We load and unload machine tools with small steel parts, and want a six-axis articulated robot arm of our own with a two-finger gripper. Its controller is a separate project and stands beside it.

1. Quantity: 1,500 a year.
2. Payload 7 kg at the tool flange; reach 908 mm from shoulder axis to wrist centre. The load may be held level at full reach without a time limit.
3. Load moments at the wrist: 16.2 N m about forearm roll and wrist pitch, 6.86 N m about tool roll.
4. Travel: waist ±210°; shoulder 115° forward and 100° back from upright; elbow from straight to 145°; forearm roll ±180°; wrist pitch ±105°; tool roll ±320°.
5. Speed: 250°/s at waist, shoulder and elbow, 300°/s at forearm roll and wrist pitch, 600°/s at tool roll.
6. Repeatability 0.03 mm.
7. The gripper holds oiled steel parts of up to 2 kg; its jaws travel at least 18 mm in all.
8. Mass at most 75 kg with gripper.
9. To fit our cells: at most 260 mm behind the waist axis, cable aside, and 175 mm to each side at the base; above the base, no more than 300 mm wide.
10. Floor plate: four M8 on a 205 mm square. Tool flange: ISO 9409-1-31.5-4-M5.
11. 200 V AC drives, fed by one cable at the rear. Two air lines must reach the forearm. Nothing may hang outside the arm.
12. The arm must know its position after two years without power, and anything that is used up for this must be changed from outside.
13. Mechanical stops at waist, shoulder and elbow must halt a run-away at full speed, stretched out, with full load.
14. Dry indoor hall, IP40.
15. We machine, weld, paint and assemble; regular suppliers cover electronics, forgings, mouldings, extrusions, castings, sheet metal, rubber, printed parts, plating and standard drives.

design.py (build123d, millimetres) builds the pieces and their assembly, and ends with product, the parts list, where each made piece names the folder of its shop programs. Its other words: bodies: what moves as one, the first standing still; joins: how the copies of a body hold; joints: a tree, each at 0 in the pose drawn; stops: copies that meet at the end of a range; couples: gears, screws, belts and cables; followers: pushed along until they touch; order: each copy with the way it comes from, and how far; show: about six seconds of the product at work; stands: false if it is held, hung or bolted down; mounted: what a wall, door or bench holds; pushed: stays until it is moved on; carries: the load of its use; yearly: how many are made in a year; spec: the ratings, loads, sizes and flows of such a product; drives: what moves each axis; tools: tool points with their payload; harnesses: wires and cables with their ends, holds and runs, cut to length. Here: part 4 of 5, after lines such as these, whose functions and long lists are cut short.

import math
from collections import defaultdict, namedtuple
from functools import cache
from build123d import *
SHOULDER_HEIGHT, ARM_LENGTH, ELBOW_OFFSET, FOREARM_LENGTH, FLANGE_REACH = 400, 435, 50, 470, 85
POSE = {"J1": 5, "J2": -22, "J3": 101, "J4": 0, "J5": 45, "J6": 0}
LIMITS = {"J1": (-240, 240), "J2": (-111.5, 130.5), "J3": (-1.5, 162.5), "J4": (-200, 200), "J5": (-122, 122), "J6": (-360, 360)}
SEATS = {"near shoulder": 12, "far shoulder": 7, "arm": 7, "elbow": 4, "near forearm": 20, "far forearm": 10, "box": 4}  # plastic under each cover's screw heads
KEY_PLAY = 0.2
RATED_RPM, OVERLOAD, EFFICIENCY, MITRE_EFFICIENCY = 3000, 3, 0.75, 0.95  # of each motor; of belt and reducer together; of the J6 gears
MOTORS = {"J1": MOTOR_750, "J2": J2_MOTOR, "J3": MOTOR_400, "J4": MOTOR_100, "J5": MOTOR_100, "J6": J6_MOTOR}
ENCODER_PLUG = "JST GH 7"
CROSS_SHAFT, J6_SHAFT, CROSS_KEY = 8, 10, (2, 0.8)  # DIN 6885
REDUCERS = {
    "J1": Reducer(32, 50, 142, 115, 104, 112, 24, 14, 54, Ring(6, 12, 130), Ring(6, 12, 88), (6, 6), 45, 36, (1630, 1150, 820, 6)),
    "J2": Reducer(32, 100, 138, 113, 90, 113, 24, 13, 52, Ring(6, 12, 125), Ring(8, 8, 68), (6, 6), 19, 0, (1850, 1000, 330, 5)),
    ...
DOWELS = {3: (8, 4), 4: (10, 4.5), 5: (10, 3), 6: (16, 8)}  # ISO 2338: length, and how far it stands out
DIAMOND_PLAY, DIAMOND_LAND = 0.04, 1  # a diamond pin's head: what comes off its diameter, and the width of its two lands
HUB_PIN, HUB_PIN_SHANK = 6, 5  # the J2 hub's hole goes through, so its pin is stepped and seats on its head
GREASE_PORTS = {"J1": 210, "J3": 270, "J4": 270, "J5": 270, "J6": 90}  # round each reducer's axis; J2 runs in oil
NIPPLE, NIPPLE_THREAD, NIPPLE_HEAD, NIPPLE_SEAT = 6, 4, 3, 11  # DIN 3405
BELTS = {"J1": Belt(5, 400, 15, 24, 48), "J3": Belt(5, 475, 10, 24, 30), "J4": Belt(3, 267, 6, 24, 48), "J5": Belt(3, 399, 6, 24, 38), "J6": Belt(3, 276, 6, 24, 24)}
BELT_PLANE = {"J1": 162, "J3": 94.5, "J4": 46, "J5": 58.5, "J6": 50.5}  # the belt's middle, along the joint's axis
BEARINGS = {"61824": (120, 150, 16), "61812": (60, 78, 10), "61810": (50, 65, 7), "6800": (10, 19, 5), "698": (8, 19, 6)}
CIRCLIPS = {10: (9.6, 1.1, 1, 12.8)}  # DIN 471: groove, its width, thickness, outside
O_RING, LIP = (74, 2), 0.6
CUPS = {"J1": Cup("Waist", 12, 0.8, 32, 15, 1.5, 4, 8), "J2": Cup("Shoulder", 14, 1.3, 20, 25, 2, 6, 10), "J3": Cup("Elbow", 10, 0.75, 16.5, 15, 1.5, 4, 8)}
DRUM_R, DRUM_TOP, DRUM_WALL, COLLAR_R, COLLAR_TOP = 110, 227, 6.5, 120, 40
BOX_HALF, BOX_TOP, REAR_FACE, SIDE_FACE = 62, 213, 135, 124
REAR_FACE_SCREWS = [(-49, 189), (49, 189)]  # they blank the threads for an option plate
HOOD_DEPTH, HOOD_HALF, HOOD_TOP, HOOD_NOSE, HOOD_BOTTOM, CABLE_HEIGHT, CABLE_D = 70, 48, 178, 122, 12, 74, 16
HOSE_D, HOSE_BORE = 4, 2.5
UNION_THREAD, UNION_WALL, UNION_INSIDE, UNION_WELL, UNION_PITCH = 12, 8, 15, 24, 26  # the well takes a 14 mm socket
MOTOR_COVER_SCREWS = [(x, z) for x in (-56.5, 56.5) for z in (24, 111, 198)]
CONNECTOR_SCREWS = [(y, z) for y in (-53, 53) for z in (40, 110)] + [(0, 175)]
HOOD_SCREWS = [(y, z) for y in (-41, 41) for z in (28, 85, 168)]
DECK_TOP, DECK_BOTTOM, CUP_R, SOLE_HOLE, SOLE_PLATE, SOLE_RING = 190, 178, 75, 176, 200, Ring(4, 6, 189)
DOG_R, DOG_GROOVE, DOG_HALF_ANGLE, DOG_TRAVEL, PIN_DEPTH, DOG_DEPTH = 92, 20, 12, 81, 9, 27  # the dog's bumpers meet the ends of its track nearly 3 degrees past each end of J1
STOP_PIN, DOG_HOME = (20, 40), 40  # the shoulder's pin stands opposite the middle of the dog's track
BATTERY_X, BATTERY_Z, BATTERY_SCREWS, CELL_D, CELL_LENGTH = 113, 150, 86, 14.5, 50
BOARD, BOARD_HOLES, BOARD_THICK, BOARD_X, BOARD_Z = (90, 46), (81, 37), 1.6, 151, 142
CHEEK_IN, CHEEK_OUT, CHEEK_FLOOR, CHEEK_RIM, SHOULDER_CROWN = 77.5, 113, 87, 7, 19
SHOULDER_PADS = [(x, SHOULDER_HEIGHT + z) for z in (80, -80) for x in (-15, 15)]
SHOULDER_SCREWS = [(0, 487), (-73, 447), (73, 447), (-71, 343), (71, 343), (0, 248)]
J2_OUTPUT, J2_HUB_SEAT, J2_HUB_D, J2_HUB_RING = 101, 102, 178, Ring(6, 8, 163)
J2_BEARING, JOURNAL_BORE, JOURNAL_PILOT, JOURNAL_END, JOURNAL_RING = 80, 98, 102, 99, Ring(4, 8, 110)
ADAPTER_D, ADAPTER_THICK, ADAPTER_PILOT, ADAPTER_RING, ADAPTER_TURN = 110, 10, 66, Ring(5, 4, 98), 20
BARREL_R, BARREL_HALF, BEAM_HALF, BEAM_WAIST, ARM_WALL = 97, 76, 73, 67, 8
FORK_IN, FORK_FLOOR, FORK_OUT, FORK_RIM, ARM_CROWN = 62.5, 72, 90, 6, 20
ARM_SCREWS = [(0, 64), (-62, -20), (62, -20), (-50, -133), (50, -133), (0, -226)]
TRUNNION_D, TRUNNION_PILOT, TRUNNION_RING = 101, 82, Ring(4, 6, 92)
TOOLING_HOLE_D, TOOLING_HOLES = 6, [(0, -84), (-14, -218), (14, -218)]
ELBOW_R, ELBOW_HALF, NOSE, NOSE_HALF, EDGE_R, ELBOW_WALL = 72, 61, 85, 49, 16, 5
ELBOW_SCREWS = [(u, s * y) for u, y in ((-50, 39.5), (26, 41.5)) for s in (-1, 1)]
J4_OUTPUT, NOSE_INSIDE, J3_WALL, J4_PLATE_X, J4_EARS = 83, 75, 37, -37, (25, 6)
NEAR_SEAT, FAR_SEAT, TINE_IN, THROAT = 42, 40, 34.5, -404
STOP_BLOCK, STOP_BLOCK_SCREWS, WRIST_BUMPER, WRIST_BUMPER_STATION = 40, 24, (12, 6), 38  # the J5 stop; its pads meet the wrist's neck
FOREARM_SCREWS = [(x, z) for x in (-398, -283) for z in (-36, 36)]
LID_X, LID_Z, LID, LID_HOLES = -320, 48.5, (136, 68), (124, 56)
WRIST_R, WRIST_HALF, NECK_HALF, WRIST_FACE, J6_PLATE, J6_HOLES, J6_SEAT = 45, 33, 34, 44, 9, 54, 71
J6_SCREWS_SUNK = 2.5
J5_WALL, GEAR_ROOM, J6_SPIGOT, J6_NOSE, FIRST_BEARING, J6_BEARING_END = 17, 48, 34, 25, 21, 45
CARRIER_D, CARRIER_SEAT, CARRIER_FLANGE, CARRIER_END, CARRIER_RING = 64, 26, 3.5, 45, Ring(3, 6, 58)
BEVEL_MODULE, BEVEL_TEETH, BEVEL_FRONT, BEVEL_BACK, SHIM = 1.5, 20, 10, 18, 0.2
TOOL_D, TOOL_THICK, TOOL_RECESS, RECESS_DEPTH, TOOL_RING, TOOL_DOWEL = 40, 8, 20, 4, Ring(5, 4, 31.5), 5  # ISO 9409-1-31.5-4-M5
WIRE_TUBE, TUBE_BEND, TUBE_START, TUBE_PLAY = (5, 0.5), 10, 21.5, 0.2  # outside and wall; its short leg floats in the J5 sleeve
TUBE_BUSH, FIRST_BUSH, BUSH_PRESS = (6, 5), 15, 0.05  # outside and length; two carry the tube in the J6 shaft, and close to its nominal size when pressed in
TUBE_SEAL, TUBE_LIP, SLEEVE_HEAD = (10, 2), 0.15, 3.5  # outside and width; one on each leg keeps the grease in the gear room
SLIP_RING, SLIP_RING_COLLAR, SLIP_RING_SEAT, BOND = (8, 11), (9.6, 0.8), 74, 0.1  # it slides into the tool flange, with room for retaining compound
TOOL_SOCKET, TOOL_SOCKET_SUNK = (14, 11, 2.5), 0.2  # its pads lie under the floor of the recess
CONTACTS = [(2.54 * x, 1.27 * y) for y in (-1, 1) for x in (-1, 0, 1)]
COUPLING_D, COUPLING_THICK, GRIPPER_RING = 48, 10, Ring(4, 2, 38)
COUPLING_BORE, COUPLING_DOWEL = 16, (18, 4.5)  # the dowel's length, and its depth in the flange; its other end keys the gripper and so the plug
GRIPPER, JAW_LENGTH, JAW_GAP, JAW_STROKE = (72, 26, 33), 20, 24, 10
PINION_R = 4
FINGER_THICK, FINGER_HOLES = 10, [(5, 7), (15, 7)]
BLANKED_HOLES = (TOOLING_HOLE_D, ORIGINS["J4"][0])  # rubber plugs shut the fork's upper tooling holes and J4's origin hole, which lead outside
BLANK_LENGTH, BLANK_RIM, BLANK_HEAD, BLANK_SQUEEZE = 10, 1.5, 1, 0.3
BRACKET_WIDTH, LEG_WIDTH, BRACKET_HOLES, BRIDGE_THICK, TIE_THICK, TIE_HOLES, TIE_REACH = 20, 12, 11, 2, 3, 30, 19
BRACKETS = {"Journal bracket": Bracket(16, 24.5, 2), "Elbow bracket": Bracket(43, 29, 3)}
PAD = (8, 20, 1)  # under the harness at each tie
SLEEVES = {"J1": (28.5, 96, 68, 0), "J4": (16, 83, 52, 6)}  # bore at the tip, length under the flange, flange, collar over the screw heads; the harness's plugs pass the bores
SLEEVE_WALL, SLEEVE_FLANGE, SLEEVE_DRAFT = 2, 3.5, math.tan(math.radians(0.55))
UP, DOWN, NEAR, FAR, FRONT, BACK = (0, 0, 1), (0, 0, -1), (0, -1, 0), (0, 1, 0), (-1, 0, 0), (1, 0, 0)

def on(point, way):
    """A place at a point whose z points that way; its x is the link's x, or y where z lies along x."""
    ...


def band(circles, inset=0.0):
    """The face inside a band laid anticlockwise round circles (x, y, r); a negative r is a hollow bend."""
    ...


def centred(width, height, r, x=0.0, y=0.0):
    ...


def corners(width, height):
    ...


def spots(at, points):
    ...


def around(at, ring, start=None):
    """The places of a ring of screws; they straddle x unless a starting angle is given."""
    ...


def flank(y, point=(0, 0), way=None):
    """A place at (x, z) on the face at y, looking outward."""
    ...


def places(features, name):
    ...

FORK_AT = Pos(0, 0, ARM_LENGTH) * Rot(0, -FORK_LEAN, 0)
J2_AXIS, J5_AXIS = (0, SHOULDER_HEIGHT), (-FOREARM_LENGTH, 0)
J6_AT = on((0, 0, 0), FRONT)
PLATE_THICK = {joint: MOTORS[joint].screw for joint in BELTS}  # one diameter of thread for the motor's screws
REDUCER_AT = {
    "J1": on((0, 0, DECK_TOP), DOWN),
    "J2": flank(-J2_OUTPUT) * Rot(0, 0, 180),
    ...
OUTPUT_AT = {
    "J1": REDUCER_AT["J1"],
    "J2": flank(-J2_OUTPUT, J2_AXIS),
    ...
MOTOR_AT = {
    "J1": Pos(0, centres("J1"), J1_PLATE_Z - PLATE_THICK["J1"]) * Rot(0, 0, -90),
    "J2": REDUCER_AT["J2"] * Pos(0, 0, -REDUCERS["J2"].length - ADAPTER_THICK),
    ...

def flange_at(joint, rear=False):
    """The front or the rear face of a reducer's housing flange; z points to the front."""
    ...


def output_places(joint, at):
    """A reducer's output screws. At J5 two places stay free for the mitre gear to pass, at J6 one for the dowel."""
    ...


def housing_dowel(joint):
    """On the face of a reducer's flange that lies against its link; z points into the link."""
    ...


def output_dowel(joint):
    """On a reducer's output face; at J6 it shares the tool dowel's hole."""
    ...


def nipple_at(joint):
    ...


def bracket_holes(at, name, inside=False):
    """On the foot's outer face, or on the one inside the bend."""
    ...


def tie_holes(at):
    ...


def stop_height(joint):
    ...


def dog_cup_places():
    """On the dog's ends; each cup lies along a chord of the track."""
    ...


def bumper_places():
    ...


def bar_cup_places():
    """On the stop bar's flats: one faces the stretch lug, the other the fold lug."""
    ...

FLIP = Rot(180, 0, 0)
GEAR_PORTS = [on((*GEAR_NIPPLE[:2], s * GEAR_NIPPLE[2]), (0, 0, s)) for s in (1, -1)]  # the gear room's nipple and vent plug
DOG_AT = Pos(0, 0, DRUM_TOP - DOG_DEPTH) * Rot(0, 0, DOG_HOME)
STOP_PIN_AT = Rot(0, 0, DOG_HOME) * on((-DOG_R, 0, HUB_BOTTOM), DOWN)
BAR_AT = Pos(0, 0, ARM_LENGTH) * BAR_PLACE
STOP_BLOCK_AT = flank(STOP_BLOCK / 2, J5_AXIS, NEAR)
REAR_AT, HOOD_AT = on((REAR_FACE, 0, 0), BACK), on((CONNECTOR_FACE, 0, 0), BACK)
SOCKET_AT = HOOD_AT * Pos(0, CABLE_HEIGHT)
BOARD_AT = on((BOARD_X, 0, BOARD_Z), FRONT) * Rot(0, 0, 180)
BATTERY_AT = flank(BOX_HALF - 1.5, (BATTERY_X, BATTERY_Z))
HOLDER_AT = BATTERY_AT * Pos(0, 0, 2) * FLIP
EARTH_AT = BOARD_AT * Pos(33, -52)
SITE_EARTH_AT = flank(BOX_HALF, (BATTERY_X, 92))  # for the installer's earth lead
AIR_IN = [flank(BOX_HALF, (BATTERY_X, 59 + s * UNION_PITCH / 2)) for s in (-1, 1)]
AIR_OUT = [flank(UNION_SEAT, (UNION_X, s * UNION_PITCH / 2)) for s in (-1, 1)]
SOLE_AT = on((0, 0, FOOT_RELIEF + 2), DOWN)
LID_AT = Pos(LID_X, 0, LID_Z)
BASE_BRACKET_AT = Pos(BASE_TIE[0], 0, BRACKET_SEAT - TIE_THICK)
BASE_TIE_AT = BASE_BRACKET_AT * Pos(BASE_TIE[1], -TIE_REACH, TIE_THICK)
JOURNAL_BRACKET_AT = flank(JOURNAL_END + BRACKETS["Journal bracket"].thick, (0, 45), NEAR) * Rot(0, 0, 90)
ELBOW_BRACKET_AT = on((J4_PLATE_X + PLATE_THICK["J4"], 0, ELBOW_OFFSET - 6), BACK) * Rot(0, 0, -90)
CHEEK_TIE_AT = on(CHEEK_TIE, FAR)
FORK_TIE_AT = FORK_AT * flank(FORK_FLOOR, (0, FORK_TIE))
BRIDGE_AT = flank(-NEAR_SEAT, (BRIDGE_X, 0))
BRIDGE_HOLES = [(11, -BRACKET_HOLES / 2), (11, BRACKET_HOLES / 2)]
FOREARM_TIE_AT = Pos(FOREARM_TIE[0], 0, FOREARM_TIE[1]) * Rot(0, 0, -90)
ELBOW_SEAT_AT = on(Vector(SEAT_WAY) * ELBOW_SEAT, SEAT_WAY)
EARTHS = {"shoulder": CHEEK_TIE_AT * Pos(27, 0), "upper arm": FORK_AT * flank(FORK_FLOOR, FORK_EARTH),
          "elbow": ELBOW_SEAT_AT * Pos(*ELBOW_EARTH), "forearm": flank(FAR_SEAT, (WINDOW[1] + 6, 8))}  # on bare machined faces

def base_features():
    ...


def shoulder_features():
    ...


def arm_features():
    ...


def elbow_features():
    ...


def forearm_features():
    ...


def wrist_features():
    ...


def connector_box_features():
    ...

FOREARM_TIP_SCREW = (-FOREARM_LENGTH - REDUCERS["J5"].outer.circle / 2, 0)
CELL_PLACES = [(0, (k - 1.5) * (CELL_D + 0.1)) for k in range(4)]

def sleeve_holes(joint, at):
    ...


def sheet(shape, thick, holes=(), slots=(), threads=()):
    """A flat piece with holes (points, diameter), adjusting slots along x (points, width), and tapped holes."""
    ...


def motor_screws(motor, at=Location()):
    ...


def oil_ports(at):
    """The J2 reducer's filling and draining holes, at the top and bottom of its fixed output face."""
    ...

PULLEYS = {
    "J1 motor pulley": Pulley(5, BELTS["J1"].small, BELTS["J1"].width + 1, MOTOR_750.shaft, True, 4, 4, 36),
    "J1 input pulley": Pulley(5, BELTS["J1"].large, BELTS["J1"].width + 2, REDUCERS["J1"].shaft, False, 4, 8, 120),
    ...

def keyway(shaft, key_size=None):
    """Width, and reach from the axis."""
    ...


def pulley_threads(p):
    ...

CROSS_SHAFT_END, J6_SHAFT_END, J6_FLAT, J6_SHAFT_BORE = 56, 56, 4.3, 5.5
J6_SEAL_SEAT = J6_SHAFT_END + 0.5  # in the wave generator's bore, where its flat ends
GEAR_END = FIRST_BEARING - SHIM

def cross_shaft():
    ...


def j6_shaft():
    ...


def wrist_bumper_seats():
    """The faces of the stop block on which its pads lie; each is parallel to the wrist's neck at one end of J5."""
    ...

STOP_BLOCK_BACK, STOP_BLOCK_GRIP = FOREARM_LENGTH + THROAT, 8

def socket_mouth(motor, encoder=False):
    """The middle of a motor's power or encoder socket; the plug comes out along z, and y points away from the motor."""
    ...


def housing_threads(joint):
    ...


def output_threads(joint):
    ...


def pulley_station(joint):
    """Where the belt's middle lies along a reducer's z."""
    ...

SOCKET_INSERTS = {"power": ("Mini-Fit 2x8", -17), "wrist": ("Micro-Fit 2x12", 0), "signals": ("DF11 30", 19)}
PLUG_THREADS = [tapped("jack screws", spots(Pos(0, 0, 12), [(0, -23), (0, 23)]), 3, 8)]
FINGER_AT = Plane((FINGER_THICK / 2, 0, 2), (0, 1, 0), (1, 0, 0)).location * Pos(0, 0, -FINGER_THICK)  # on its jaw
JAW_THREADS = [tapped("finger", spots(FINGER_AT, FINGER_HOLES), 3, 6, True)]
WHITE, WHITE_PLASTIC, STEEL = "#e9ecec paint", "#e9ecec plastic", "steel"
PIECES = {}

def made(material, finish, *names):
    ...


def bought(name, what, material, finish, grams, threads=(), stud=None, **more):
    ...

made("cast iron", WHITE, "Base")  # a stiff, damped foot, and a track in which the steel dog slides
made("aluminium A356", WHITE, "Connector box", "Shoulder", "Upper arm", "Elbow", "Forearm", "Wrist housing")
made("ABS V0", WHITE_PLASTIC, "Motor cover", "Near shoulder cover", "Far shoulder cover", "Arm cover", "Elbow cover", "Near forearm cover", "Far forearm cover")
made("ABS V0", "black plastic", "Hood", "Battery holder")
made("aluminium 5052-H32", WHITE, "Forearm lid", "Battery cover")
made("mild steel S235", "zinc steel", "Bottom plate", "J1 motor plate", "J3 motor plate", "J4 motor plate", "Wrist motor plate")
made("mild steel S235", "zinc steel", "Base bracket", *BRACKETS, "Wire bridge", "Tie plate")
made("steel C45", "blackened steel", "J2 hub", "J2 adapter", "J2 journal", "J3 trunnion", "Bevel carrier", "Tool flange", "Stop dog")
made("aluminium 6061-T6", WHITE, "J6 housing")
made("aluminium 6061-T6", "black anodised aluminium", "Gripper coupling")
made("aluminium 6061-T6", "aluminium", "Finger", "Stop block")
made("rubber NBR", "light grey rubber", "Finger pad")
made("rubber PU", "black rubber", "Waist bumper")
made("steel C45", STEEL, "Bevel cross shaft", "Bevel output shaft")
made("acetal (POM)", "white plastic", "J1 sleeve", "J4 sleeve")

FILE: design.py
made("stainless steel 304", "stainless steel", "J5 sleeve", "Wire tube", "Pulley spacer")
made("FR4", "green plastic", "Battery board")
made("rubber PU", "black rubber", "Shoulder bumper", "Elbow bumper")
made("mild steel S235", "blackened steel", "Waist crush cup", "Shoulder crush cup", "Elbow crush cup")  # normalised bar, which folds without cracking
made("alloy steel 42CrMo4", "blackened steel", "Stop bar")  # quenched and tempered as sold, 30 HRC

MOTOR_PARTS, REDUCER_PARTS = ("stator", "rotor", "brake", "encoder"), ("reducer housing", "flexspline", "wave generator", "output seal")
for m in dict.fromkeys(MOTORS.values()):
    for part, finish, grams in zip(MOTOR_PARTS, ("black paint", STEEL, "dark grey paint", "black plastic"), m.grams):
        bought(f"{m.name} {part}", f"AC servo motor {m.watts} W 200 V, to 6000 rpm, flange {m.square}, shaft {m.shaft} x {m.reach}, sockets {m.sockets}, "
               f"with 24 V spring-applied brake that holds {m.watts * 60 / math.tau / RATED_RPM:.3g} N m, and absolute encoder", "steel", finish, grams)
for joint, r in REDUCERS.items():
    for part, threads, grams in zip(REDUCER_PARTS, (housing_threads(joint), output_threads(joint), (), ()), r.grams):
        look = ("rubber NBR", "black rubber") if part == "output seal" else ("steel", "blackened steel" if joint == "J6" else STEEL)
        bought(f"{joint} {part}", f"strain wave reducer size {r.size}, {r.ratio}:1, {'hollow, ' * bool(r.hollow)}{'greased' if joint in GREASE_PORTS else 'for oil'}, with crossed-roller output", *look, grams, threads)
for joint, belt in BELTS.items():
    bought(f"{joint} belt", f"timing belt S{belt.pitch}M-{belt.length}, {belt.width} wide", "rubber CR", "black rubber", round(belt.length * belt.width * belt.pitch / 1300))
for name, p in PULLEYS.items():
    bought(name, f"timing pulley S{p.pitch}M, {p.teeth} teeth, {p.width} wide, {'flanged, ' * p.flanged}bore {p.bore} H7 with keyway", "aluminium", "aluminium", p.grams, pulley_threads(p))
for hand, bore in (("Left", CROSS_SHAFT), ("Right", J6_SHAFT)):
    bought(f"{hand} mitre gear", f"Zerol mitre gear, module {BEVEL_MODULE}, {BEVEL_TEETH} teeth, {hand.lower()} hand, hardened and ground, bore {bore} H7 with keyway", "steel", STEEL, 29)
for number, grams in (("61824", 510), ("61812", 110), ("61810", 52), ("6800", 6), ("698", 7)):
    for part, share in (("inner", 0.6), ("outer", 0.4)):
        bought(f"Bearing {number} {part} ring", "ball bearing {} 2RS C3, {} x {} x {}".format(number, *BEARINGS[number]), "steel", STEEL, round(grams * share))
for shaft in CIRCLIPS:
    bought(f"Circlip {shaft}", f"circlip DIN 471 {shaft}", "spring steel", "blackened steel", round(shaft**2 / 250, 1), flexible=True)
for shaft in (8, 10):
    bought(f"Shim {shaft}", f"shim ring {shaft} x {shaft + 3} x {SHIM}", "spring steel", STEEL, 0.1)
bought("Shaft seal", "radial shaft seal 19 x 30 x 7 NBR", "rubber NBR", "black rubber", 6)
bought("Wrist bumper", f"urethane pad {WRIST_BUMPER[0]} x {STOP_BLOCK} x {WRIST_BUMPER[1]}, 90 Shore A", "TPU", "black rubber", 3.4)
bought("Grease nipple", f"flush grease nipple DIN 3405 M{NIPPLE}", "steel", "blackened steel", 1.6, stud=(NIPPLE, NIPPLE_THREAD))
bought("Sealing plug", f"hexagon socket screw plug M{NIPPLE} x 5, thread coated with sealant", "steel", "blackened steel", 0.8, stud=(NIPPLE, 5))
for hole in BLANKED_HOLES:
    bought(f"Blanking plug {hole}", f"push-in rubber blanking plug for a {hole} mm hole, {BLANK_LENGTH} long", "rubber NBR", "light grey rubber", round(hole**2 / 80, 1))
bought("Earth screw", "cap screw M4 x 8 with captive toothed washer", "steel", "zinc steel", 1.9, stud=(4, 7.5))
for part, grams in (("body", 1.5), ("rotor", 0.8)):
    bought(f"Slip ring {part}", "capsule slip ring {} x {}, 6 gold circuits of 1 A, with leads".format(*SLIP_RING), "aluminium", "black anodised aluminium", grams)
bought("Tube bush", f"polymer plain bush {WIRE_TUBE[0]} x {TUBE_BUSH[0]} x {TUBE_BUSH[1]}, for 3 m/s in grease", "acetal (POM)", "#d9c56a plastic", 0.1)
bought("Tube seal", f"radial shaft seal {WIRE_TUBE[0]} x {TUBE_SEAL[0]} x {TUBE_SEAL[1]} NBR, for 0.3 bar", "rubber NBR", "black rubber", 0.3)
TOOL_SOCKET_NAME = "target socket for spring pins, 2 x 3 gold pads at 2.54 mm, 2 A"
bought("Tool socket", TOOL_SOCKET_NAME, "PBT-GF30", "black plastic", 0.5)
bought("Socket pad", TOOL_SOCKET_NAME, "brass", "gold", 0.04)
bought("Cable pad", "self-adhesive rubber pad {} x {} x {}".format(*PAD), "rubber EPDM", "black rubber", 0.2)
bought("Key", "parallel key DIN 6885 A 2 x 2 x 6", "steel", STEEL, 0.2)
bought("Cell", "lithium cell ER6 3.6 V 2 Ah, primary, with lead and plug", "steel", "#6a3fa0 plastic", 17)
bought("Machine socket", "rectangular feed-through socket, 70 pins and earth lead, 250 V 9 A", "PBT-GF30", "dark grey plastic", 130, PLUG_THREADS)
bought("Machine plug", "rectangular cable plug with hood, 70 pins and earth, 250 V 9 A", "PBT-GF30", "dark grey plastic", 150)
bought("Grommet", f"rubber grommet {CABLE_D} in a {CABLE_D + 5} hole", "rubber EPDM", "black rubber", 3)
bought("Air union", f"push-in bulkhead union for {HOSE_D} mm hose, M{UNION_THREAD} x 1", "brass", "nickel", 12, stud=(UNION_THREAD, UNION_WALL))
GRIPPER_NAME = "electric parallel gripper actuator 24 V 140 N with gearbox and rack set, 10 mm a jaw, with spring-pin plug and grip signals"
bought("Gripper body", GRIPPER_NAME, "aluminium", "aluminium", 260)
bought("Gripper plug", GRIPPER_NAME, "PBT-GF30", "black plastic", 2.8)
bought("Spring pin", GRIPPER_NAME, "brass", "gold", 0.05)
bought("Gripper pinion", GRIPPER_NAME, "steel", STEEL, 2)
for name in ("Lower jaw", "Upper jaw"):
    bought(name, GRIPPER_NAME, "steel", "aluminium", 35, JAW_THREADS)
PIECES["O-ring"] = {"bought": "ORING {}x{}".format(*O_RING)}


def make_battery_board():
    return sheet(band(centred(*BOARD, 2)), BOARD_THICK, [(corners(*BOARD_HOLES), 3.2)])


def link_frames():
    shoulder = Rot(0, 0, POSE["J1"])
    arm = shoulder * Pos(0, 0, SHOULDER_HEIGHT) * Rot(0, -POSE["J2"], 0)
    elbow = arm * Pos(0, 0, ARM_LENGTH) * Rot(0, 90 - POSE["J3"], 0)
    forearm = elbow * Pos(0, 0, ELBOW_OFFSET) * Rot(-POSE["J4"], 0, 0)
    wrist = forearm * Pos(-FOREARM_LENGTH, 0, 0) * Rot(0, -POSE["J5"], 0)
    return {"base": Location(), "shoulder": shoulder, "upper arm": arm, "elbow": elbow, "forearm": forearm, "wrist": wrist, "flange": wrist * Rot(-POSE["J6"], 0, 0)}


LINKS = link_frames()
CARRIED_BY = {"stop dog": "base", "J1 rotor": "base", "J1 input": "base", "J2 rotor": "upper arm", "J3 rotor": "upper arm", "J3 input": "upper arm", "J4 rotor": "elbow", "J4 input": "elbow",
              "J5 rotor": "forearm", "J5 input": "forearm", "J6 rotor": "forearm", "J6 cross shaft": "wrist", "J6 input": "wrist", "pinion": "flange", "lower jaw": "flange", "upper jaw": "flange"}
FRAMES = {**LINKS, **{body: LINKS[link] for body, link in CARRIED_BY.items()}}
PLACES, BODIES = defaultdict(list), {body: [] for body in FRAMES}


def point(body, p):
    return [round(v, 4) for v in (FRAMES[body] * (p if isinstance(p, Location) else Pos(*p))).position]


def heading(body, way):
    """A direction of a link, or a place's z, in the product's frame."""
    return [round(v, 6) for v in Plane(FRAMES[body] * (way if isinstance(way, Location) else Plane((0, 0, 0), z_dir=way).location)).z_dir]


def copy(piece, body, at=Location()):
    PLACES[piece].append(FRAMES[body] * at)
    BODIES[body].append(f"{piece}-{len(PLACES[piece])}")
    return BODIES[body][-1]


# ================================================================ order of assembly
JOINS = []


def step(names, body, way, travel=40):
    return {"put": names, "from": heading(body, way), "travel": travel}


def put(piece, body, at=Location(), way=None, travel=40):
    """One copy, which comes down its own z unless a way is given."""
    return step([copy(piece, body, at)], body, way or at, travel)


def led_in(name, body, *moves):
    """A copy or group that comes in by several straight moves (way, length), told from its place outward."""
    return {"put": [name], "path": [[round(v * length, 4) for v in heading(body, way)] for way, length in moves]}


def group(name, steps, body, way, travel):
    return [{"group": name, "steps": steps}, step([f"@{name}"], body, way, travel)]


def screws(size, body, holes, grip=0.0, kind="Screw"):
    """Cap screws are class 12.9. All go in with medium thread locker, but for those of the moulded covers."""
    name = f"{kind} {size}"
    PIECES[name] = {"bought": f"{ {'Screw': 'ISO4762', 'Button screw': 'ISO7380', 'Set screw': 'ISO4026'}[kind]} {size}", "finish": "blackened steel"}
    return step([copy(name, body, at * Pos(0, 0, grip)) for at in holes], body, holes[0], int(size.split("x")[1]) + (8 if kind == "Set screw" else 2))


def last(piece):
    return f"{piece}-{len(PLACES[piece])}"


def bearing(number, inner, outer, way, inner_at, outer_at=None, pressed_in=None):
    rings = [copy(f"Bearing {number} inner ring", inner, inner_at), copy(f"Bearing {number} outer ring", outer, outer_at or inner_at)]
    if pressed_in:
        JOINS.append([rings[1], last(pressed_in), "press"])
    return step(rings, inner, way, 50)


def dowel(size, body, at, proud, pressed_in, name=None):
    """A pin that stands out of the face at a place."""
    name = name or "Dowel {}x{}".format(*size)
    PIECES.setdefault(name, {"bought": "ISO2338 {}x{}".format(*size)})
    fitting = put(name, body, at * Pos(0, 0, proud - size[1]), travel=size[1] + 2)
    JOINS.append([last(name), last(pressed_in), "press"])
    return fitting


def diamond(d, body, at, pressed_in, shank_d=None):
    """A pin beside a pilot; x of its place is radial. The press's fixture sets the lands square to that line, so that the pilot centres and the pin only clocks."""
    length, proud = DOWELS[d]
    name = f"{'Stepped diamond' if shank_d else 'Diamond'} pin {d}x{length}"
    PIECES.setdefault(name, {"bought": f"diamond locating pin, hardened and ground, shank {shank_d or d} m6 x {length - proud:g}, head {d - DIAMOND_PLAY:g} h6 x {proud:g}", "material": "steel", "finish": STEEL})
    return dowel((d, length), body, at, proud, pressed_in, name)


def reducer(joint, housing, output, shaft):
    """The unit with its two diamond pins."""
    shaft_at = OUTPUT_AT[joint] if joint in SLEEVES else REDUCER_AT[joint]
    where = list(zip(REDUCER_PARTS, (housing, output, shaft, housing), (REDUCER_AT[joint], OUTPUT_AT[joint], shaft_at, REDUCER_AT[joint])))
    steps = [step([copy(f"{joint} {part}", body, at) for part, body, at in where], housing, REDUCER_AT[joint])]
    for (part, body, at), place, d in zip(where, (housing_dowel(joint), output_dowel(joint)), REDUCERS[joint].dowels):
        radial = Rot(0, 0, math.degrees(math.atan2(place.position.Y, place.position.X)))
        steps.append(diamond(d, body, at * place * radial, f"{joint} {part}"))
    return steps


def lined_reducer(joint, housing, output):
    """A hollow unit with its sleeve."""
    face = REDUCER_AT[joint] * Pos(0, 0, -REDUCERS[joint].length - SLEEVE_FLANGE)
    return [*reducer(joint, housing, output, f"{joint} input"), put(f"{joint} sleeve", housing, face, face * FLIP, 110), screws("M3x8", housing, sleeve_holes(joint, face * FLIP))]


def nipple(body, at):
    return put("Grease nipple", body, at, travel=15)


def output_screws(joint, size, body, grip):
    return screws(size, body, output_places(joint, OUTPUT_AT[joint]), grip)


def keyed_pulley(name, body, at):
    """A pulley on its key, locked by a set screw."""
    p = PULLEYS[name]
    return [put(name, body, at, travel=30), screws(f"M{p.screw}x{p.screw_length}", body, [at * on((keyway(p.bore, p.key)[1] - KEY_PLAY, 0, 0), BACK)], p.screw_length, "Set screw")]


SERVOS = {}


def servo(joint):
    link = CARRIED_BY[f"{joint} rotor"]
    SERVOS[joint] = {part: copy(f"{MOTORS[joint].name} {part}", f"{joint} rotor" if part == "rotor" else link, MOTOR_AT[joint]) for part in MOTOR_PARTS}
    size = f"M{MOTORS[joint].screw}x{MOTORS[joint].flange + PLATE_THICK.get(joint, ADAPTER_THICK - 2)}"
    return [step(list(SERVOS[joint].values()), link, MOTOR_AT[joint] * FLIP), screws(size, link, [at * FLIP for at in motor_screws(MOTORS[joint], MOTOR_AT[joint])], MOTORS[joint].flange)]


def belt_at(joint):
    """The middle of the motor's pulley; x points along the belt."""
    face = MOTOR_AT[joint].position
    station = BELT_PLANE[joint] - abs({"J1": face.Z, "J4": face.X}.get(joint, face.Y))
    return MOTOR_AT[joint] * Rot(0, 0, {"J4": -90, "J5": 90, "J6": -90}.get(joint, 0)), Pos(0, 0, station)


def motor_unit(joint, plate, pulley_name):
    link, (plate_at, station) = CARRIED_BY[f"{joint} rotor"], belt_at(joint)
    steps = [put(plate, link, plate_at), *servo(joint), *keyed_pulley(pulley_name, f"{joint} rotor", MOTOR_AT[joint] * station)]
    SERVOS[joint]["pulley"] = last(pulley_name)
    return steps


def belt_on(joint):
    plate_at, station = belt_at(joint)
    return {"put": [copy(f"{joint} belt", CARRIED_BY[f"{joint} rotor"], plate_at * station)], "in_place": "wound"}  # an endless belt, slipped on over the plain pulley


def pad(carrier, body, at):
    fitting = put("Cable pad", body, at, travel=5)
    JOINS.append([last("Cable pad"), last(carrier), "glue"])
    return fitting


def padded_bracket(name, body, at, way, travel):
    tip = at * on((0, 0, BRACKETS[name].leg - 8), FRONT)
    return group(name.lower(), [put(name, body, at), pad(name, body, tip)], body, way, travel)


def tie_plate(body, at):
    return [put("Tie plate", body, at), screws("M3x8", body, tie_holes(at), TIE_THICK), pad("Tie plate", body, at * Pos(0, TIE_REACH, TIE_THICK))]


EARTH_SCREWS = {}


def earth_screw(body, at):
    """It stands off its face by the thickness of the ring terminal."""
    fitting = put("Earth screw", body, at * Pos(0, 0, 0.8), travel=10)
    EARTH_SCREWS[body] = last("Earth screw")
    return fitting


def crush_stops(joint, body, seats):
    """Each cup is screwed down through its floor, and its bumper pushed in over the screw."""
    cup, steps = CUPS[joint], []
    for at in seats:
        steps += [put(f"{cup.name} crush cup", body, at), screws(f"M{cup.screw}x{cup.screw_length}", body, [at], cup.ends, "Button screw"),
                  put(f"{cup.name} bumper", body, at * Pos(0, 0, stop_height(joint)) * FLIP, at, 15)]
        steps[-2]["travel"] += cup.length
        JOINS.append([last(f"{cup.name} bumper"), last(f"{cup.name} crush cup"), "press"])
    return steps


def waist():
    r, unit = REDUCERS["J1"], lined_reducer("J1", "shoulder", "base")
    shoulder = [put("Shoulder", "shoulder"), dowel(STOP_PIN, "shoulder", STOP_PIN_AT, PIN_DEPTH, "Shoulder", "Stop pin"),
                *group("J1 reducer", unit, "shoulder", DOWN, 40), screws("M6x25", "shoulder", around(flange_at("J1"), r.outer)), nipple("shoulder", nipple_at("J1")),
                *crush_stops("J2", "shoulder", bumper_places()), screws("M5x12", "shoulder", places(shoulder_features(), "lifting pad screw")),
                *tie_plate("shoulder", CHEEK_TIE_AT)]
    dog = [put("Stop dog", "stop dog", DOG_AT), *crush_stops("J1", "stop dog", [DOG_AT * at for at in dog_cup_places()])]
    return [put("Base", "base"), *group("stop dog", dog, "base", UP, 40),
            *group("shoulder", shoulder, "base", UP, 100), output_screws("J1", "M6x20", "base", DECK_TOP - DECK_BOTTOM),
            *keyed_pulley("J1 input pulley", "J1 input", OUTPUT_AT["J1"] * Pos(0, 0, pulley_station("J1"))),
            *group("J1 motor", motor_unit("J1", "J1 motor plate", "J1 motor pulley"), "base", FAR, 110),
            screws("M5x16", "base", places(base_features(), "motor plate"), PLATE_THICK["J1"]), belt_on("J1"),
            *group("base bracket", [put("Base bracket", "base", BASE_BRACKET_AT), pad("Base bracket", "base", BASE_TIE_AT)], "base", DOWN, 30),
            screws("M3x8", "base", places(base_features(), "bracket"), TIE_THICK)]


def shoulder_joint():
    arm, r, motor = "upper arm", REDUCERS["J2"], MOTOR_AT["J2"]
    adapter = [put("J2 adapter", arm, motor), put("Shaft seal", arm, motor * Pos(0, 0, 3), motor * FLIP), put("O-ring", arm, motor * Pos(0, 0, ADAPTER_THICK - 0.75)), *servo("J2")]
    JOINS.append(["Shaft seal-1", "J2 adapter-1", "press"])
    drive = [*reducer("J2", arm, "shoulder", "J2 rotor"), *group("J2 motor", adapter, arm, FAR, 40), screws("M5x16", arm, around(motor * FLIP, ADAPTER_RING, ADAPTER_TURN))]
    face, end = OUTPUT_AT["J2"], flank(BARREL_HALF)
    hub = [put("J2 hub", "shoulder", face), diamond(HUB_PIN, "shoulder", places(shoulder_features(), "hub dowel")[0] * FLIP, "J2 hub", HUB_PIN_SHANK)]
    return [put("Upper arm", arm, travel=220), *group("J2 drive", drive, arm, NEAR, 225), screws("M6x25", arm, around(flange_at("J2"), r.outer)),
            *group("hub", hub, "shoulder", NEAR, 40), output_screws("J2", "M8x25", "shoulder", CHEEK_OUT - J2_OUTPUT), screws("M6x16", "shoulder", places(shoulder_features(), "hub"), 5),
            *[put("Sealing plug", "shoulder", at, travel=20) for at in oil_ports(face)],
            bearing("61824", arm, "shoulder", FAR, flank(J2_BEARING), flank(J2_BEARING, J2_AXIS), "Shoulder"),
            put("J2 journal", arm, end, travel=50), screws("M4x30", arm, around(end, JOURNAL_RING), JOURNAL_END - BARREL_HALF),
            *padded_bracket("Journal bracket", arm, JOURNAL_BRACKET_AT, FAR, 45), screws("M3x6", arm, [at * FLIP for at in bracket_holes(JOURNAL_BRACKET_AT, "Journal bracket")])]


def elbow_joint():
    arm, j3, j4 = "upper arm", REDUCERS["J3"], REDUCERS["J4"]
    unit = lined_reducer("J4", "forearm", "elbow")
    tine_plug, origin_plug = (f"Blanking plug {hole}" for hole in BLANKED_HOLES)
    forearm = [put("Forearm", "forearm"), *group("J4 reducer", unit, "forearm", BACK, 180), screws("M4x16", "forearm", around(flange_at("J4"), j4.outer)), nipple("forearm", nipple_at("J4")),
               put("Elbow", "elbow", way=BACK, travel=70), output_screws("J4", "M4x16", "elbow", J4_OUTPUT - NOSE_INSIDE),
               pressed(origin_plug, "Elbow", "elbow", places(elbow_features(), "J4 origin")[0] * FLIP * Pos(0, 0, NOSE - NOSE_INSIDE + 2), BACK, 15),
               *keyed_pulley("J4 input pulley", "J4 input", OUTPUT_AT["J4"] * Pos(0, 0, pulley_station("J4")))]
    floor, seat, bar = FORK_AT * flank(FORK_FLOOR), flank(ELBOW_HALF - BEARINGS["61812"][2]), BAR_AT * flank(0)
    return [pressed("Stop bar", "Upper arm", arm, bar, bar, 150), *crush_stops("J3", arm, [bar * at for at in bar_cup_places()]),  # the press's fixture clocks the bar by a flat
            *[pressed(tine_plug, "Upper arm", arm, at, at, 15) for at in places(arm_features(), "tooling holes")[::len(TOOLING_HOLES)]],
            *group("forearm", forearm, arm, UP, 180), *group("J3 reducer", reducer("J3", arm, "elbow", "J3 input"), arm, NEAR, 60),
            screws("M5x18", arm, around(flange_at("J3", True) * FLIP, j3.outer)), output_screws("J3", "M6x16", "elbow", FORK_FLOOR - j3.front - J3_WALL), nipple(arm, nipple_at("J3")),
            bearing("61812", arm, "elbow", FAR, FORK_AT * seat, seat, "Elbow"), put("J3 trunnion", arm, floor, travel=50), screws("M4x12", arm, around(floor, TRUNNION_RING, 0), 4),
            *tie_plate(arm, FORK_TIE_AT),
            *keyed_pulley("J3 input pulley", "J3 input", REDUCER_AT["J3"] * Pos(0, 0, pulley_station("J3")) * FLIP),
            *group("J3 motor", motor_unit("J3", "J3 motor plate", "J3 motor pulley"), arm, NEAR, 140),
            screws("M4x12", arm, places(arm_features(), "motor plate"), PLATE_THICK["J3"]), belt_on("J3"),
            {"group": "J4 motor", "steps": motor_unit("J4", "J4 motor plate", "Small pulley")}, led_in("@J4 motor", "elbow", (UP, 25), (BACK, 13.5), (UP, 22), (BACK, 130)),
            screws("M4x12", "elbow", places(elbow_features(), "motor plate"), PLATE_THICK["J4"]), belt_on("J4"),
            *padded_bracket("Elbow bracket", "elbow", ELBOW_BRACKET_AT, BACK, 110), screws("M3x6", "elbow", bracket_holes(ELBOW_BRACKET_AT, "Elbow bracket", inside=True))]


def key_in(seat, body, at):
    return put("Key", body, at * seat.at * Pos(0, 0, -seat.depth), travel=10)


def pressed(piece, host, body, at, way, travel=30):
    fitting = put(piece, body, at, way, travel)
    JOINS.append([last(piece), f"{host}-1", "press"])
    return fitting

def geared_shaft(piece, shape, gear, bore, body, at, bushes=()):
    """Key, gear and shim go on the shaft, and all into the bearings from the gear room's side."""
    steps = [put(piece, body, at), *bushes, key_in(shape.features[0], body, at), put(gear, body, at, travel=60), put(f"Shim {bore}", body, at * Pos(0, 0, GEAR_END), travel=50)]
    return group(body, steps, body, at * FLIP, 60)


def wrist_joint():
    j5, j6, cross = REDUCERS["J5"], REDUCERS["J6"], on((0, 0, 0), FAR)
    along, out, meshed = (lambda z: cross * Pos(0, 0, z)), (lambda z: J6_AT * Pos(0, 0, z)), cross * Rot(0, 0, 90 + 180 / BEVEL_TEETH)
    stop = [put("Stop block", "forearm", STOP_BLOCK_AT), *[put("Wrist bumper", "forearm", STOP_BLOCK_AT * at) for at in wrist_bumper_seats()]]
    carrier = [put("Bevel carrier", "wrist", cross), bearing("698", "J6 cross shaft", "wrist", NEAR, along(FIRST_BEARING), pressed_in="Bevel carrier"),
               bearing("698", "J6 cross shaft", "wrist", FAR, along(CARRIER_END - BEARINGS["698"][2]), pressed_in="Bevel carrier"),
               *geared_shaft("Bevel cross shaft", cross_shaft(), "Left mitre gear", CROSS_SHAFT, "J6 cross shaft", meshed), put("Pulley spacer", "J6 cross shaft", along(CARRIER_END)),
               key_in(cross_shaft().features[1], "J6 cross shaft", meshed), *keyed_pulley("J6 input pulley", "J6 cross shaft", meshed * Pos(0, 0, BELT_PLANE["J6"]))]
    bushes = [pressed("Tube bush", "Bevel output shaft", "J6 input", out(z), way) for z, way in ((FIRST_BUSH, BACK), (J6_SHAFT_END - TUBE_BUSH[1], FRONT))]
    nose = [put("J6 housing", "wrist", J6_AT), bearing("6800", "J6 input", "wrist", BACK, out(FIRST_BEARING), pressed_in="J6 housing"),
            bearing("6800", "J6 input", "wrist", FRONT, out(J6_BEARING_END - BEARINGS["6800"][2]), pressed_in="J6 housing"),
            *geared_shaft("Bevel output shaft", j6_shaft(), "Right mitre gear", J6_SHAFT, "J6 input", J6_AT, bushes), put("Circlip 10", "J6 input", out(J6_BEARING_END)),
            *group("J6 reducer", reducer("J6", "wrist", "flange", "J6 input"), "wrist", FRONT, 40), screws("M3x8", "wrist", around(flange_at("J6"), j6.outer), -J6_SCREWS_SUNK), nipple("wrist", nipple_at("J6")),
            pressed("Tube seal", "J6 wave generator", "J6 input", out(J6_SEAL_SEAT + TUBE_SEAL[1]) * FLIP, FRONT)]
    sleeve = [put("J5 sleeve", "wrist", cross * FLIP), pressed("Tube seal", "J5 sleeve", "wrist", along(SLEEVE_HEAD - J5_WALL - TUBE_SEAL[1]), FAR)]
    flange = [put("Tool flange", "flange", OUTPUT_AT["J6"]), step([copy("Slip ring body", "flange", SLIP_RING_AT), copy("Slip ring rotor", "wrist", SLIP_RING_AT)], "flange", FRONT),
              step([copy("Tool socket", "flange", PADS_AT), *[copy("Socket pad", "flange", at) for at in spots(PADS_AT, CONTACTS)]], "flange", FRONT, 10)]
    JOINS.extend([["Slip ring body-1", "Tool flange-1", "glue"], ["Tool socket-1", "Tool flange-1", "glue"], ["J5 sleeve-1", "Wrist housing-1", "press"],
                  ["Circlip 10-1", "Bevel output shaft-1", "snap"], ["Bearing 61810 inner ring-1", "Bevel carrier-1", "press"], *[[f"Wrist bumper-{k}", "Stop block-1", "glue"] for k in (1, 2)]])
    tie = [put("Tie plate", "forearm", FOREARM_TIE_AT), pad("Tie plate", "forearm", FOREARM_TIE_AT * Pos(0, TIE_REACH, TIE_THICK))]
    steps = [{"group": "forearm tie", "steps": tie}, led_in("@forearm tie", "forearm", (UP, 5), (FRONT, 30), (UP, 100)), screws("M3x8", "forearm", tie_holes(FOREARM_TIE_AT), TIE_THICK),
             *group("J5 stop", stop, "forearm", FRONT, 120), screws("M4x16", "forearm", places(forearm_features(), "stop block"), STOP_BLOCK_GRIP),
             step([copy("Wrist housing", "wrist")], "forearm", FRONT, 110), *group("J5 reducer", reducer("J5", "forearm", "wrist", "J5 input"), "forearm", NEAR, 40),
             screws("M4x14", "forearm", around(flange_at("J5", True) * FLIP, j5.outer)), output_screws("J5", "M4x12", "wrist", NEAR_SEAT - j5.front - J5_WALL), nipple("forearm", nipple_at("J5")),
             *group("J5 sleeve", sleeve, "wrist", FAR, 110), led_in(copy("Wire tube", "wrist"), "wrist", (FAR, 9), (FRONT, 60)), *group("bevel carrier", carrier, "wrist", FAR, 50),
             screws("M3x10", "wrist", places(wrist_features(), "carrier"), CARRIER_FLANGE), bearing("61810", "wrist", "forearm", FAR, along(TINE_IN), flank(TINE_IN, J5_AXIS)),
             *group("J6 unit", nose, "wrist", FRONT, 65), screws("M4x18", "wrist", places(wrist_features(), "J6 housing"), J6_PLATE),
             *group("tool flange", flange, "flange", FRONT, 30), output_screws("J6", "M4x10", "flange", TOOL_THICK - 4.2),
             nipple("wrist", GEAR_PORTS[0]), put("Sealing plug", "wrist", GEAR_PORTS[1], travel=15),  # the gear room is a third full of grease; the plug is out while it is filled
             *keyed_pulley("J5 input pulley", "J5 input", REDUCER_AT["J5"] * Pos(0, 0, pulley_station("J5")) * FLIP)]
    for joint, way in (("J5", NEAR), ("J6", FAR)):
        steps += [*group(f"{joint} motor", motor_unit(joint, "Wrist motor plate", "Small pulley"), "forearm", way, 110),
                  screws("M3x10", "forearm", places(forearm_features(), f"{joint} plate"), PLATE_THICK[joint]), belt_on(joint)]
    return [*steps, put("Wire bridge", "forearm", BRIDGE_AT), screws("M3x8", "forearm", spots(BRIDGE_AT, BRIDGE_HOLES), BRIDGE_THICK)]


TOOL_AT = J6_AT * Pos(0, 0, FLANGE_REACH)
SLIP_RING_AT = J6_AT * Pos(0, 0, SLIP_RING_SEAT)
PADS_AT = TOOL_AT * Pos(0, 0, -RECESS_DEPTH - TOOL_SOCKET_SUNK)
GRIPPER_AT = TOOL_AT * Pos(0, 0, COUPLING_THICK)
JAWS_AT = GRIPPER_AT * Pos(0, 0, GRIPPER[2])


def gripper():
    jaws = {"lower jaw": JAWS_AT * Pos(0, JAW_GAP / 2), "upper jaw": JAWS_AT * Rot(0, 0, 180) * Pos(0, JAW_GAP / 2)}
    coupling = [put("Gripper coupling", "flange", TOOL_AT), dowel((TOOL_DOWEL, COUPLING_DOWEL[0]), "flange", TOOL_AT * output_dowel("J6") * FLIP, COUPLING_DOWEL[1], "Gripper coupling")]
    steps = [*group("coupling", coupling, "flange", FRONT, 30), screws("M5x12", "flange", around(TOOL_AT, TOOL_RING), COUPLING_THICK - 5.5),
             step([copy("Gripper body", "flange", GRIPPER_AT), copy("Gripper plug", "flange", PADS_AT), *[copy("Spring pin", "flange", at) for at in spots(PADS_AT, CONTACTS)],
                   copy("Gripper pinion", "pinion", JAWS_AT), *[copy(body.capitalize(), body, at) for body, at in jaws.items()]], "flange", FRONT),
             screws("M4x12", "flange", around(GRIPPER_AT, GRIPPER_RING, 0), 4)]
    for body, at in jaws.items():
        finger = [put("Finger", body, at * FINGER_AT), put("Finger pad", body, at * FINGER_AT, at * FINGER_AT * on((0, 0, 0), FRONT))]
        JOINS.append([last("Finger pad"), last("Finger"), "glue"])
        steps += [*group(f"{body} finger", finger, body, at * FINGER_AT, 40), screws("M3x12", body, spots(at * FINGER_AT, FINGER_HOLES), FINGER_THICK - 3.5)]
    return steps


def connections():
    """The harness is laid after the air unions; its rings are then screwed down, and the connector box is plugged up before it is closed."""
    connector_box = [put("Connector box", "base"), put("Battery board", "base", BOARD_AT), screws("M3x8", "base", places(connector_box_features(), "board"), BOARD_THICK),
                     put("Machine socket", "base", SOCKET_AT), screws("M3x8", "base", places(connector_box_features(), "socket"), 3), earth_screw("base", EARTH_AT)]
    return [put("Battery holder", "base", HOLDER_AT, FAR, 70), *[put("Cell", "base", at, FAR, 60) for at in spots(HOLDER_AT * Pos(0, 0, 0.3), CELL_PLACES)],
            *[put("Air union", body, at) for body, ports in (("base", AIR_IN), ("forearm", AIR_OUT)) for at in ports], *[earth_screw(body, at) for body, at in EARTHS.items()],
            *group("connector box", connector_box, "base", BACK, 60), screws("M4x30", "base", spots(HOOD_AT, CONNECTOR_SCREWS), -5),
            screws("M4x8", "base", spots(REAR_AT, REAR_FACE_SCREWS)), put("Earth screw", "base", SITE_EARTH_AT), put("Machine plug", "base", SOCKET_AT), screws("M3x16", "base", [SOCKET_AT * at for at in PLUG_THREADS[0].places], 10)]


def covers():
    def cover(piece, body, at, points, size, seat, kind="Screw"):
        return [put(piece, body, at, travel=60), screws(size, body, spots(at, points), seat, kind)]

    other_side, near_forearm = Rot(0, 0, 180), flank(-NEAR_SEAT)
    JOINS.append(["Grommet-1", "Hood-1", "snap"])  # hood and grommet are threaded on the machine cable before its plug is, and stay on it
    return [*cover("Near forearm cover", "forearm", near_forearm, FOREARM_SCREWS, "M3x25", SEATS["near forearm"]),
            screws("M3x16", "forearm", spots(near_forearm, [FOREARM_TIP_SCREW]), SEATS["near forearm"]),
            *cover("Far forearm cover", "forearm", flank(FAR_SEAT), FOREARM_SCREWS, "M3x16", SEATS["far forearm"]),
            *cover("Forearm lid", "forearm", LID_AT, corners(*LID_HOLES), "M4x8", 2),
            *cover("Elbow cover", "elbow", ELBOW_SEAT_AT, ELBOW_SCREWS, "M4x12", SEATS["elbow"]),
            *cover("Arm cover", "upper arm", FORK_AT * flank(-FORK_OUT), ARM_SCREWS, "M4x16", SEATS["arm"]),
            *cover("Arm cover", "upper arm", FORK_AT * other_side * flank(-FORK_OUT), ARM_SCREWS, "M4x16", SEATS["arm"]),
            *cover("Near shoulder cover", "shoulder", flank(-CHEEK_OUT), SHOULDER_PADS, "M4x20", SEATS["near shoulder"]),
            *cover("Far shoulder cover", "shoulder", other_side * flank(-CHEEK_OUT), SHOULDER_SCREWS, "M4x16", SEATS["far shoulder"]),
            *cover("Motor cover", "base", other_side * flank(-SIDE_FACE), MOTOR_COVER_SCREWS, "M4x12", SEATS["box"]),
            *cover("Battery cover", "base", BATTERY_AT * Pos(0, 0, 2), [(0, -BATTERY_SCREWS / 2), (0, BATTERY_SCREWS / 2)], "M4x10", 2, "Button screw"),
            *cover("Hood", "base", HOOD_AT, HOOD_SCREWS, "M4x10", SEATS["box"]), put("Grommet", "base", SOCKET_AT * Pos(0, 0, HOOD_DEPTH), travel=15),
            put("Bottom plate", "base", SOLE_AT), screws("M4x8", "base", around(SOLE_AT, SOLE_RING), 2, "Button screw")]


ORDER = [*waist(), *shoulder_joint(), *elbow_joint(), *wrist_joint(), *gripper(), *connections(), *covers()]


# ================================================================ joints and drives
def hinge(name, parent, child, at, way, **more):
    return {"name": name, "type": "hinge", "on": parent, "moves": child, "at": point(child, at), "axis": heading(child, way), **more}


def travel(joint):
    return [end - POSE[joint] for end in LIMITS[joint]]


def shaft(body, at, way):
    return hinge(body, CARRIED_BY[body], body, at, way)


def jaw(name, body, way):
    return {"name": name, "type": "slide", "on": "flange", "moves": body, "at": point(body, JAWS_AT), "axis": heading(body, way), "range": [0, JAW_STROKE]}


AXES = {"J1": ((0, 0, DECK_TOP), UP), "J2": ((0, 0, 0), NEAR), "J3": ((0, 0, 0), NEAR), "J4": ((-J4_OUTPUT, 0, 0), FRONT), "J5": ((0, 0, 0), NEAR), "J6": (REDUCER_AT["J6"], FRONT)}
JOINTS = [
    *[hinge(joint, parent, child, *AXES[joint], range=travel(joint)) for joint, parent, child in zip(AXES, LINKS, list(LINKS)[1:])],
    *[shaft(f"{joint} rotor", MOTOR_AT[joint], MOTOR_AT[joint]) for joint in AXES],
    *[shaft(f"{joint} input", (OUTPUT_AT if joint in SLEEVES else REDUCER_AT)[joint], AXES[joint][1]) for joint in BELTS],
    shaft("J6 cross shaft", (0, TINE_IN, 0), FAR),
    hinge("stop dog", "base", "stop dog", (0, 0, DRUM_TOP - PIN_DEPTH), UP, range=[-DOG_TRAVEL, DOG_TRAVEL]),
    shaft("pinion", JAWS_AT * Pos(0, 0, -16), FRONT), jaw("grip", "lower jaw", UP), jaw("second jaw", "upper jaw", DOWN),
]


def gearing(joint):
    """Turns of the wave generator for one of the joint: one more where the housing turns and the motor stays behind, backward where the flexspline turns."""
    ratio = REDUCERS[joint].ratio
    return ratio + 1 if joint in SLEEVES else ratio if joint == "J2" else -ratio


COUPLES = [
    *[{"follows": "J2 rotor" if joint == "J2" else f"{joint} input", "drive": joint, "ratio": gearing(joint), "unit": True,
       "between": [f"{joint} wave generator-1", f"{joint} {'reducer housing' if gearing(joint) > 0 else 'flexspline'}-1"]} for joint in AXES],
    {"follows": "J6 cross shaft", "drive": "J6 input", "ratio": -1, "between": ["Left mitre gear-1", "Right mitre gear-1"]},
    *[{"follows": f"{joint} rotor", "drive": "J6 cross shaft" if joint == "J6" else f"{joint} input", "belt": f"{joint} belt-1",
       "between": [SERVOS[joint]["pulley"], f"{joint} input pulley-1"]} for joint in BELTS],
    {"follows": "pinion", "drive": "grip", "ratio": -1 / math.radians(PINION_R), "between": ["Gripper pinion-1", "Lower jaw-1"], "unit": True},
    {"follows": "second jaw", "drive": "pinion", "ratio": -math.radians(PINION_R), "between": ["Upper jaw-1", "Gripper pinion-1"], "unit": True},
]
# N m, without end and at peak; J6 works in short turns, and has its unit's limit for the average torque
REDUCER_TORQUES = {"J1": (99, 281), "J2": (178, 433), "J3": (82, 178), "J4": (33, 73), "J5": (21, 44), "J6": (9, 23)}
SPEEDS = {"J1": 288, "J2": 321, "J3": 360, "J4": 337, "J5": 450, "J6": 720}  # degrees a second


def drive(joint):
    """What the motor gives through belt and reducer, or what the reducer bears if that is less."""
    ratio = abs(gearing(joint)) * (BELTS[joint].large / BELTS[joint].small if joint in BELTS else 1)
    efficiency = EFFICIENCY * (MITRE_EFFICIENCY if joint == "J6" else 1)
    torque, (rated, peak) = MOTORS[joint].watts * 60 / math.tau / RATED_RPM * ratio * efficiency, REDUCER_TORQUES[joint]
    return {"joint": joint, "by": [SERVOS[joint]["stator"], SERVOS[joint]["rotor"]], "rated": round(min(torque, rated), 2), "peak": round(min(OVERLOAD * torque, peak), 1),
            "speed": SPEEDS[joint], "brake": True, **({"with": "J5"} if joint == "J6" else {})}


DRIVES = [*map(drive, AXES), {"joint": "grip", "by": ["Gripper body-1", "Lower jaw-1"], "rated": 70, "peak": 140, "speed": 50}]


# ================================================================ wiring
# The controller holds the supplies, the six servo stages, the brake outputs and the two-channel stop circuit, which cuts the stages and drops the brakes.
# Rail                    source               current           reaches                                    by
# 200 V, three phases     servo stages 1 to 3  4.8, 4.8, 2.6 A   J1 to J3 motors (three times that at peak)  socket "power", AWG20 and AWG22
# 200 V, three phases     servo stages 4 to 6  0.8 A each        J4 to J6 motors (2.5 A at peak)             socket "wrist", AWG24
# 24 V                    six brake outputs    0.3 to 0.4 A      each motor's brake                          socket "wrist", AWG26
# 5 V                     encoder supply       0.1 A each        six encoders; supply and data are screened  socket "signals", link, battery board, AWG28
# 3.6 V                   four cells           0.3 mA in all     the encoders' turn counters                 battery board, AWG28
# 24 V, fused at 1 A      tool outputs         0.5 A             gripper, its two inputs and two outputs     socket "signals", link, battery board, tool lead, slip ring
# earth                   controller's stud                      each motor, each link with 200 V in it      sockets "power" and "wrist", the socket's earth lead
# screens                 controller's stud                      each encoder's case, the connector box      a pin for each drain wire, the board's mounting pads
# All that lies beside the phases has 600 V insulation, or a 600 V jacket over an earthed screen.
ENCODER_NETS = {joint: ["+5V", "GND", "BAT", "SCREEN", f"{joint}_DP", f"{joint}_DN", "SCREEN"] for joint in AXES}
TOOL_NETS = {"TOOL_24V": "brown", "TOOL_0V": "blue", "TOOL_OPEN": "white", "TOOL_CLOSE": "black", "TOOL_OPENED": "grey", "TOOL_GRIPS": "pink"}
ARM_PLUGS = {"J5": [net for joint in ("J1", "J2", "J3") for net in ENCODER_NETS[joint]],
             "J7": [*[net for joint in ("J4", "J5", "J6") for net in ENCODER_NETS[joint]], *TOOL_NETS]}
LINK_PAIRS = [net for nets in ENCODER_NETS.values() for net in nets[4:]]
LINK_PLUG = [*LINK_PAIRS, "+5V", "GND", "BAT_SENSE", "+24V", *list(TOOL_NETS)[1:]]
PHASES = {"J1": (20, 4.8), "J2": (20, 4.8), "J3": (22, 2.6), "J4": (24, 0.8), "J5": (24, 0.8), "J6": (24, 0.8)}  # AWG, amps


def plug(copy_name, kind, body, at, row, **more):
    """A plug that comes out along the z of a place."""
    return {"on": copy_name, "by": kind, "at": point(body, at), "out": heading(body, at), "row": heading(body, row), **more}


def servo_plug(joint, encoder):
    motor, mouth = MOTORS[joint], MOTOR_AT[joint] * socket_mouth(MOTORS[joint], encoder)
    return plug(SERVOS[joint]["encoder" if encoder or motor.sockets == "back" else "brake"], ENCODER_PLUG if encoder else motor.plug, CARRIED_BY[f"{joint} rotor"],
                mouth, mouth * on((0, 0, 0), BACK), keyed="by length and label")


def socket_plug(name):
    kind, y = SOCKET_INSERTS[name]
    return plug("Machine socket-1", kind, "base", SOCKET_AT * Pos(0, y, -12) * FLIP, FAR)


def earth_ring(body, way):
    at = EARTHS.get(body, EARTH_AT)
    return {"on": EARTH_SCREWS[body], "by": "ring M4", "at": point(body, at), "out": heading(body, way), "row": heading(body, at)}


def tool_end(name, kind, body, at, pins):
    return plug(name, kind, body, at, FAR, pins={str(pin): point(body, place) for pin, place in enumerate(pins, 1)})


def tool_wires(a, b, first=1):
    return [[net, f"{a}.{first + k}", f"{b}.{1 + k}", f"AWG28 PTFE flex 600 V {colour}", 0.5 if k < 2 else 0.01] for k, (net, colour) in enumerate(TOOL_NETS.items())]


def screened(nets, a, a_pin, b, b_pin, amps):
    """A twisted pair or triple, and its drain wire, on neighbouring pins."""
    kind, d, colours = ("2x0.08 screened twisted pair", 1.9, ("white", "blue")) if len(nets) == 3 else ("3x0.08 screened twisted", 2.1, ("red", "black", "violet"))
    return {"kind": f"{kind} robot cable 600 V", "d": d, "from": a, "to": b,
            "cores": [[net, str(a_pin + k), str(b_pin + k), colour, amps * (net != "SCREEN")] for k, (net, colour) in enumerate(zip(nets, (*colours, "grey")))]}


def inline(kind, mate, body, at, way, **more):
    """One half of a plug pair that hangs in its wires."""
    return {"by": kind, "mates": mate, "body": body, "at": point(body, at), "out": heading(body, way), "row": heading(body, UP), **more}


def hold(body, at, along, tie=None):
    return {**({"tie": tie} if tie else {"body": body}), "at": point(body, at), "along": heading(body, along)}


def on_bracket(name, body, at, bundle):
    return hold(body, at * Pos(-PAD[2] - bundle / 2, 0, BRACKETS[name].leg - 8), at, f"{name}-1")


def via(body, *points):
    return [point(body, p) for p in points]


def coil(at, radius, sixths, pitch):
    """Places on a helix that starts on the x of a place and climbs its z."""
    return [at * Rot(0, 0, 60 * k) * Pos(radius, 0, pitch * k / 6) for k in range(sixths + 1)]


def arm_wires():
    wires = [["PE", f"power.{pin}", f"{body} earth.1", "AWG20 PTFE flex 600 V green-yellow"] for pin, body in enumerate(EARTHS, 13)]
    for k, (joint, (gauge, amps)) in enumerate(PHASES.items()):
        for pin, (net, colour) in enumerate(((f"{joint}_U", "red"), (f"{joint}_V", "white"), (f"{joint}_W", "black"), ("PE", "green-yellow")), 1):
            wires.append([net, f"{'power' if k < 3 else 'wrist'}.{4 * (k % 3) + pin}", f"{joint} motor.{pin}", f"AWG{gauge} PTFE flex 600 V {colour}", amps * (pin < 4)])
        for pin, colour in ((1, "yellow"), (2, "blue")):
            wires.append([f"{joint}_BRAKE{pin}", f"wrist.{12 + 2 * k + pin}", f"{joint} motor.{4 + pin}", f"AWG26 PTFE flex 600 V {colour}", 0.4])
    return wires + tool_wires("board J7", "tool", ARM_PLUGS["J7"].index("TOOL_24V") + 1)


def covered(cover, *run):
    return {"via": list(run), "cover": cover}
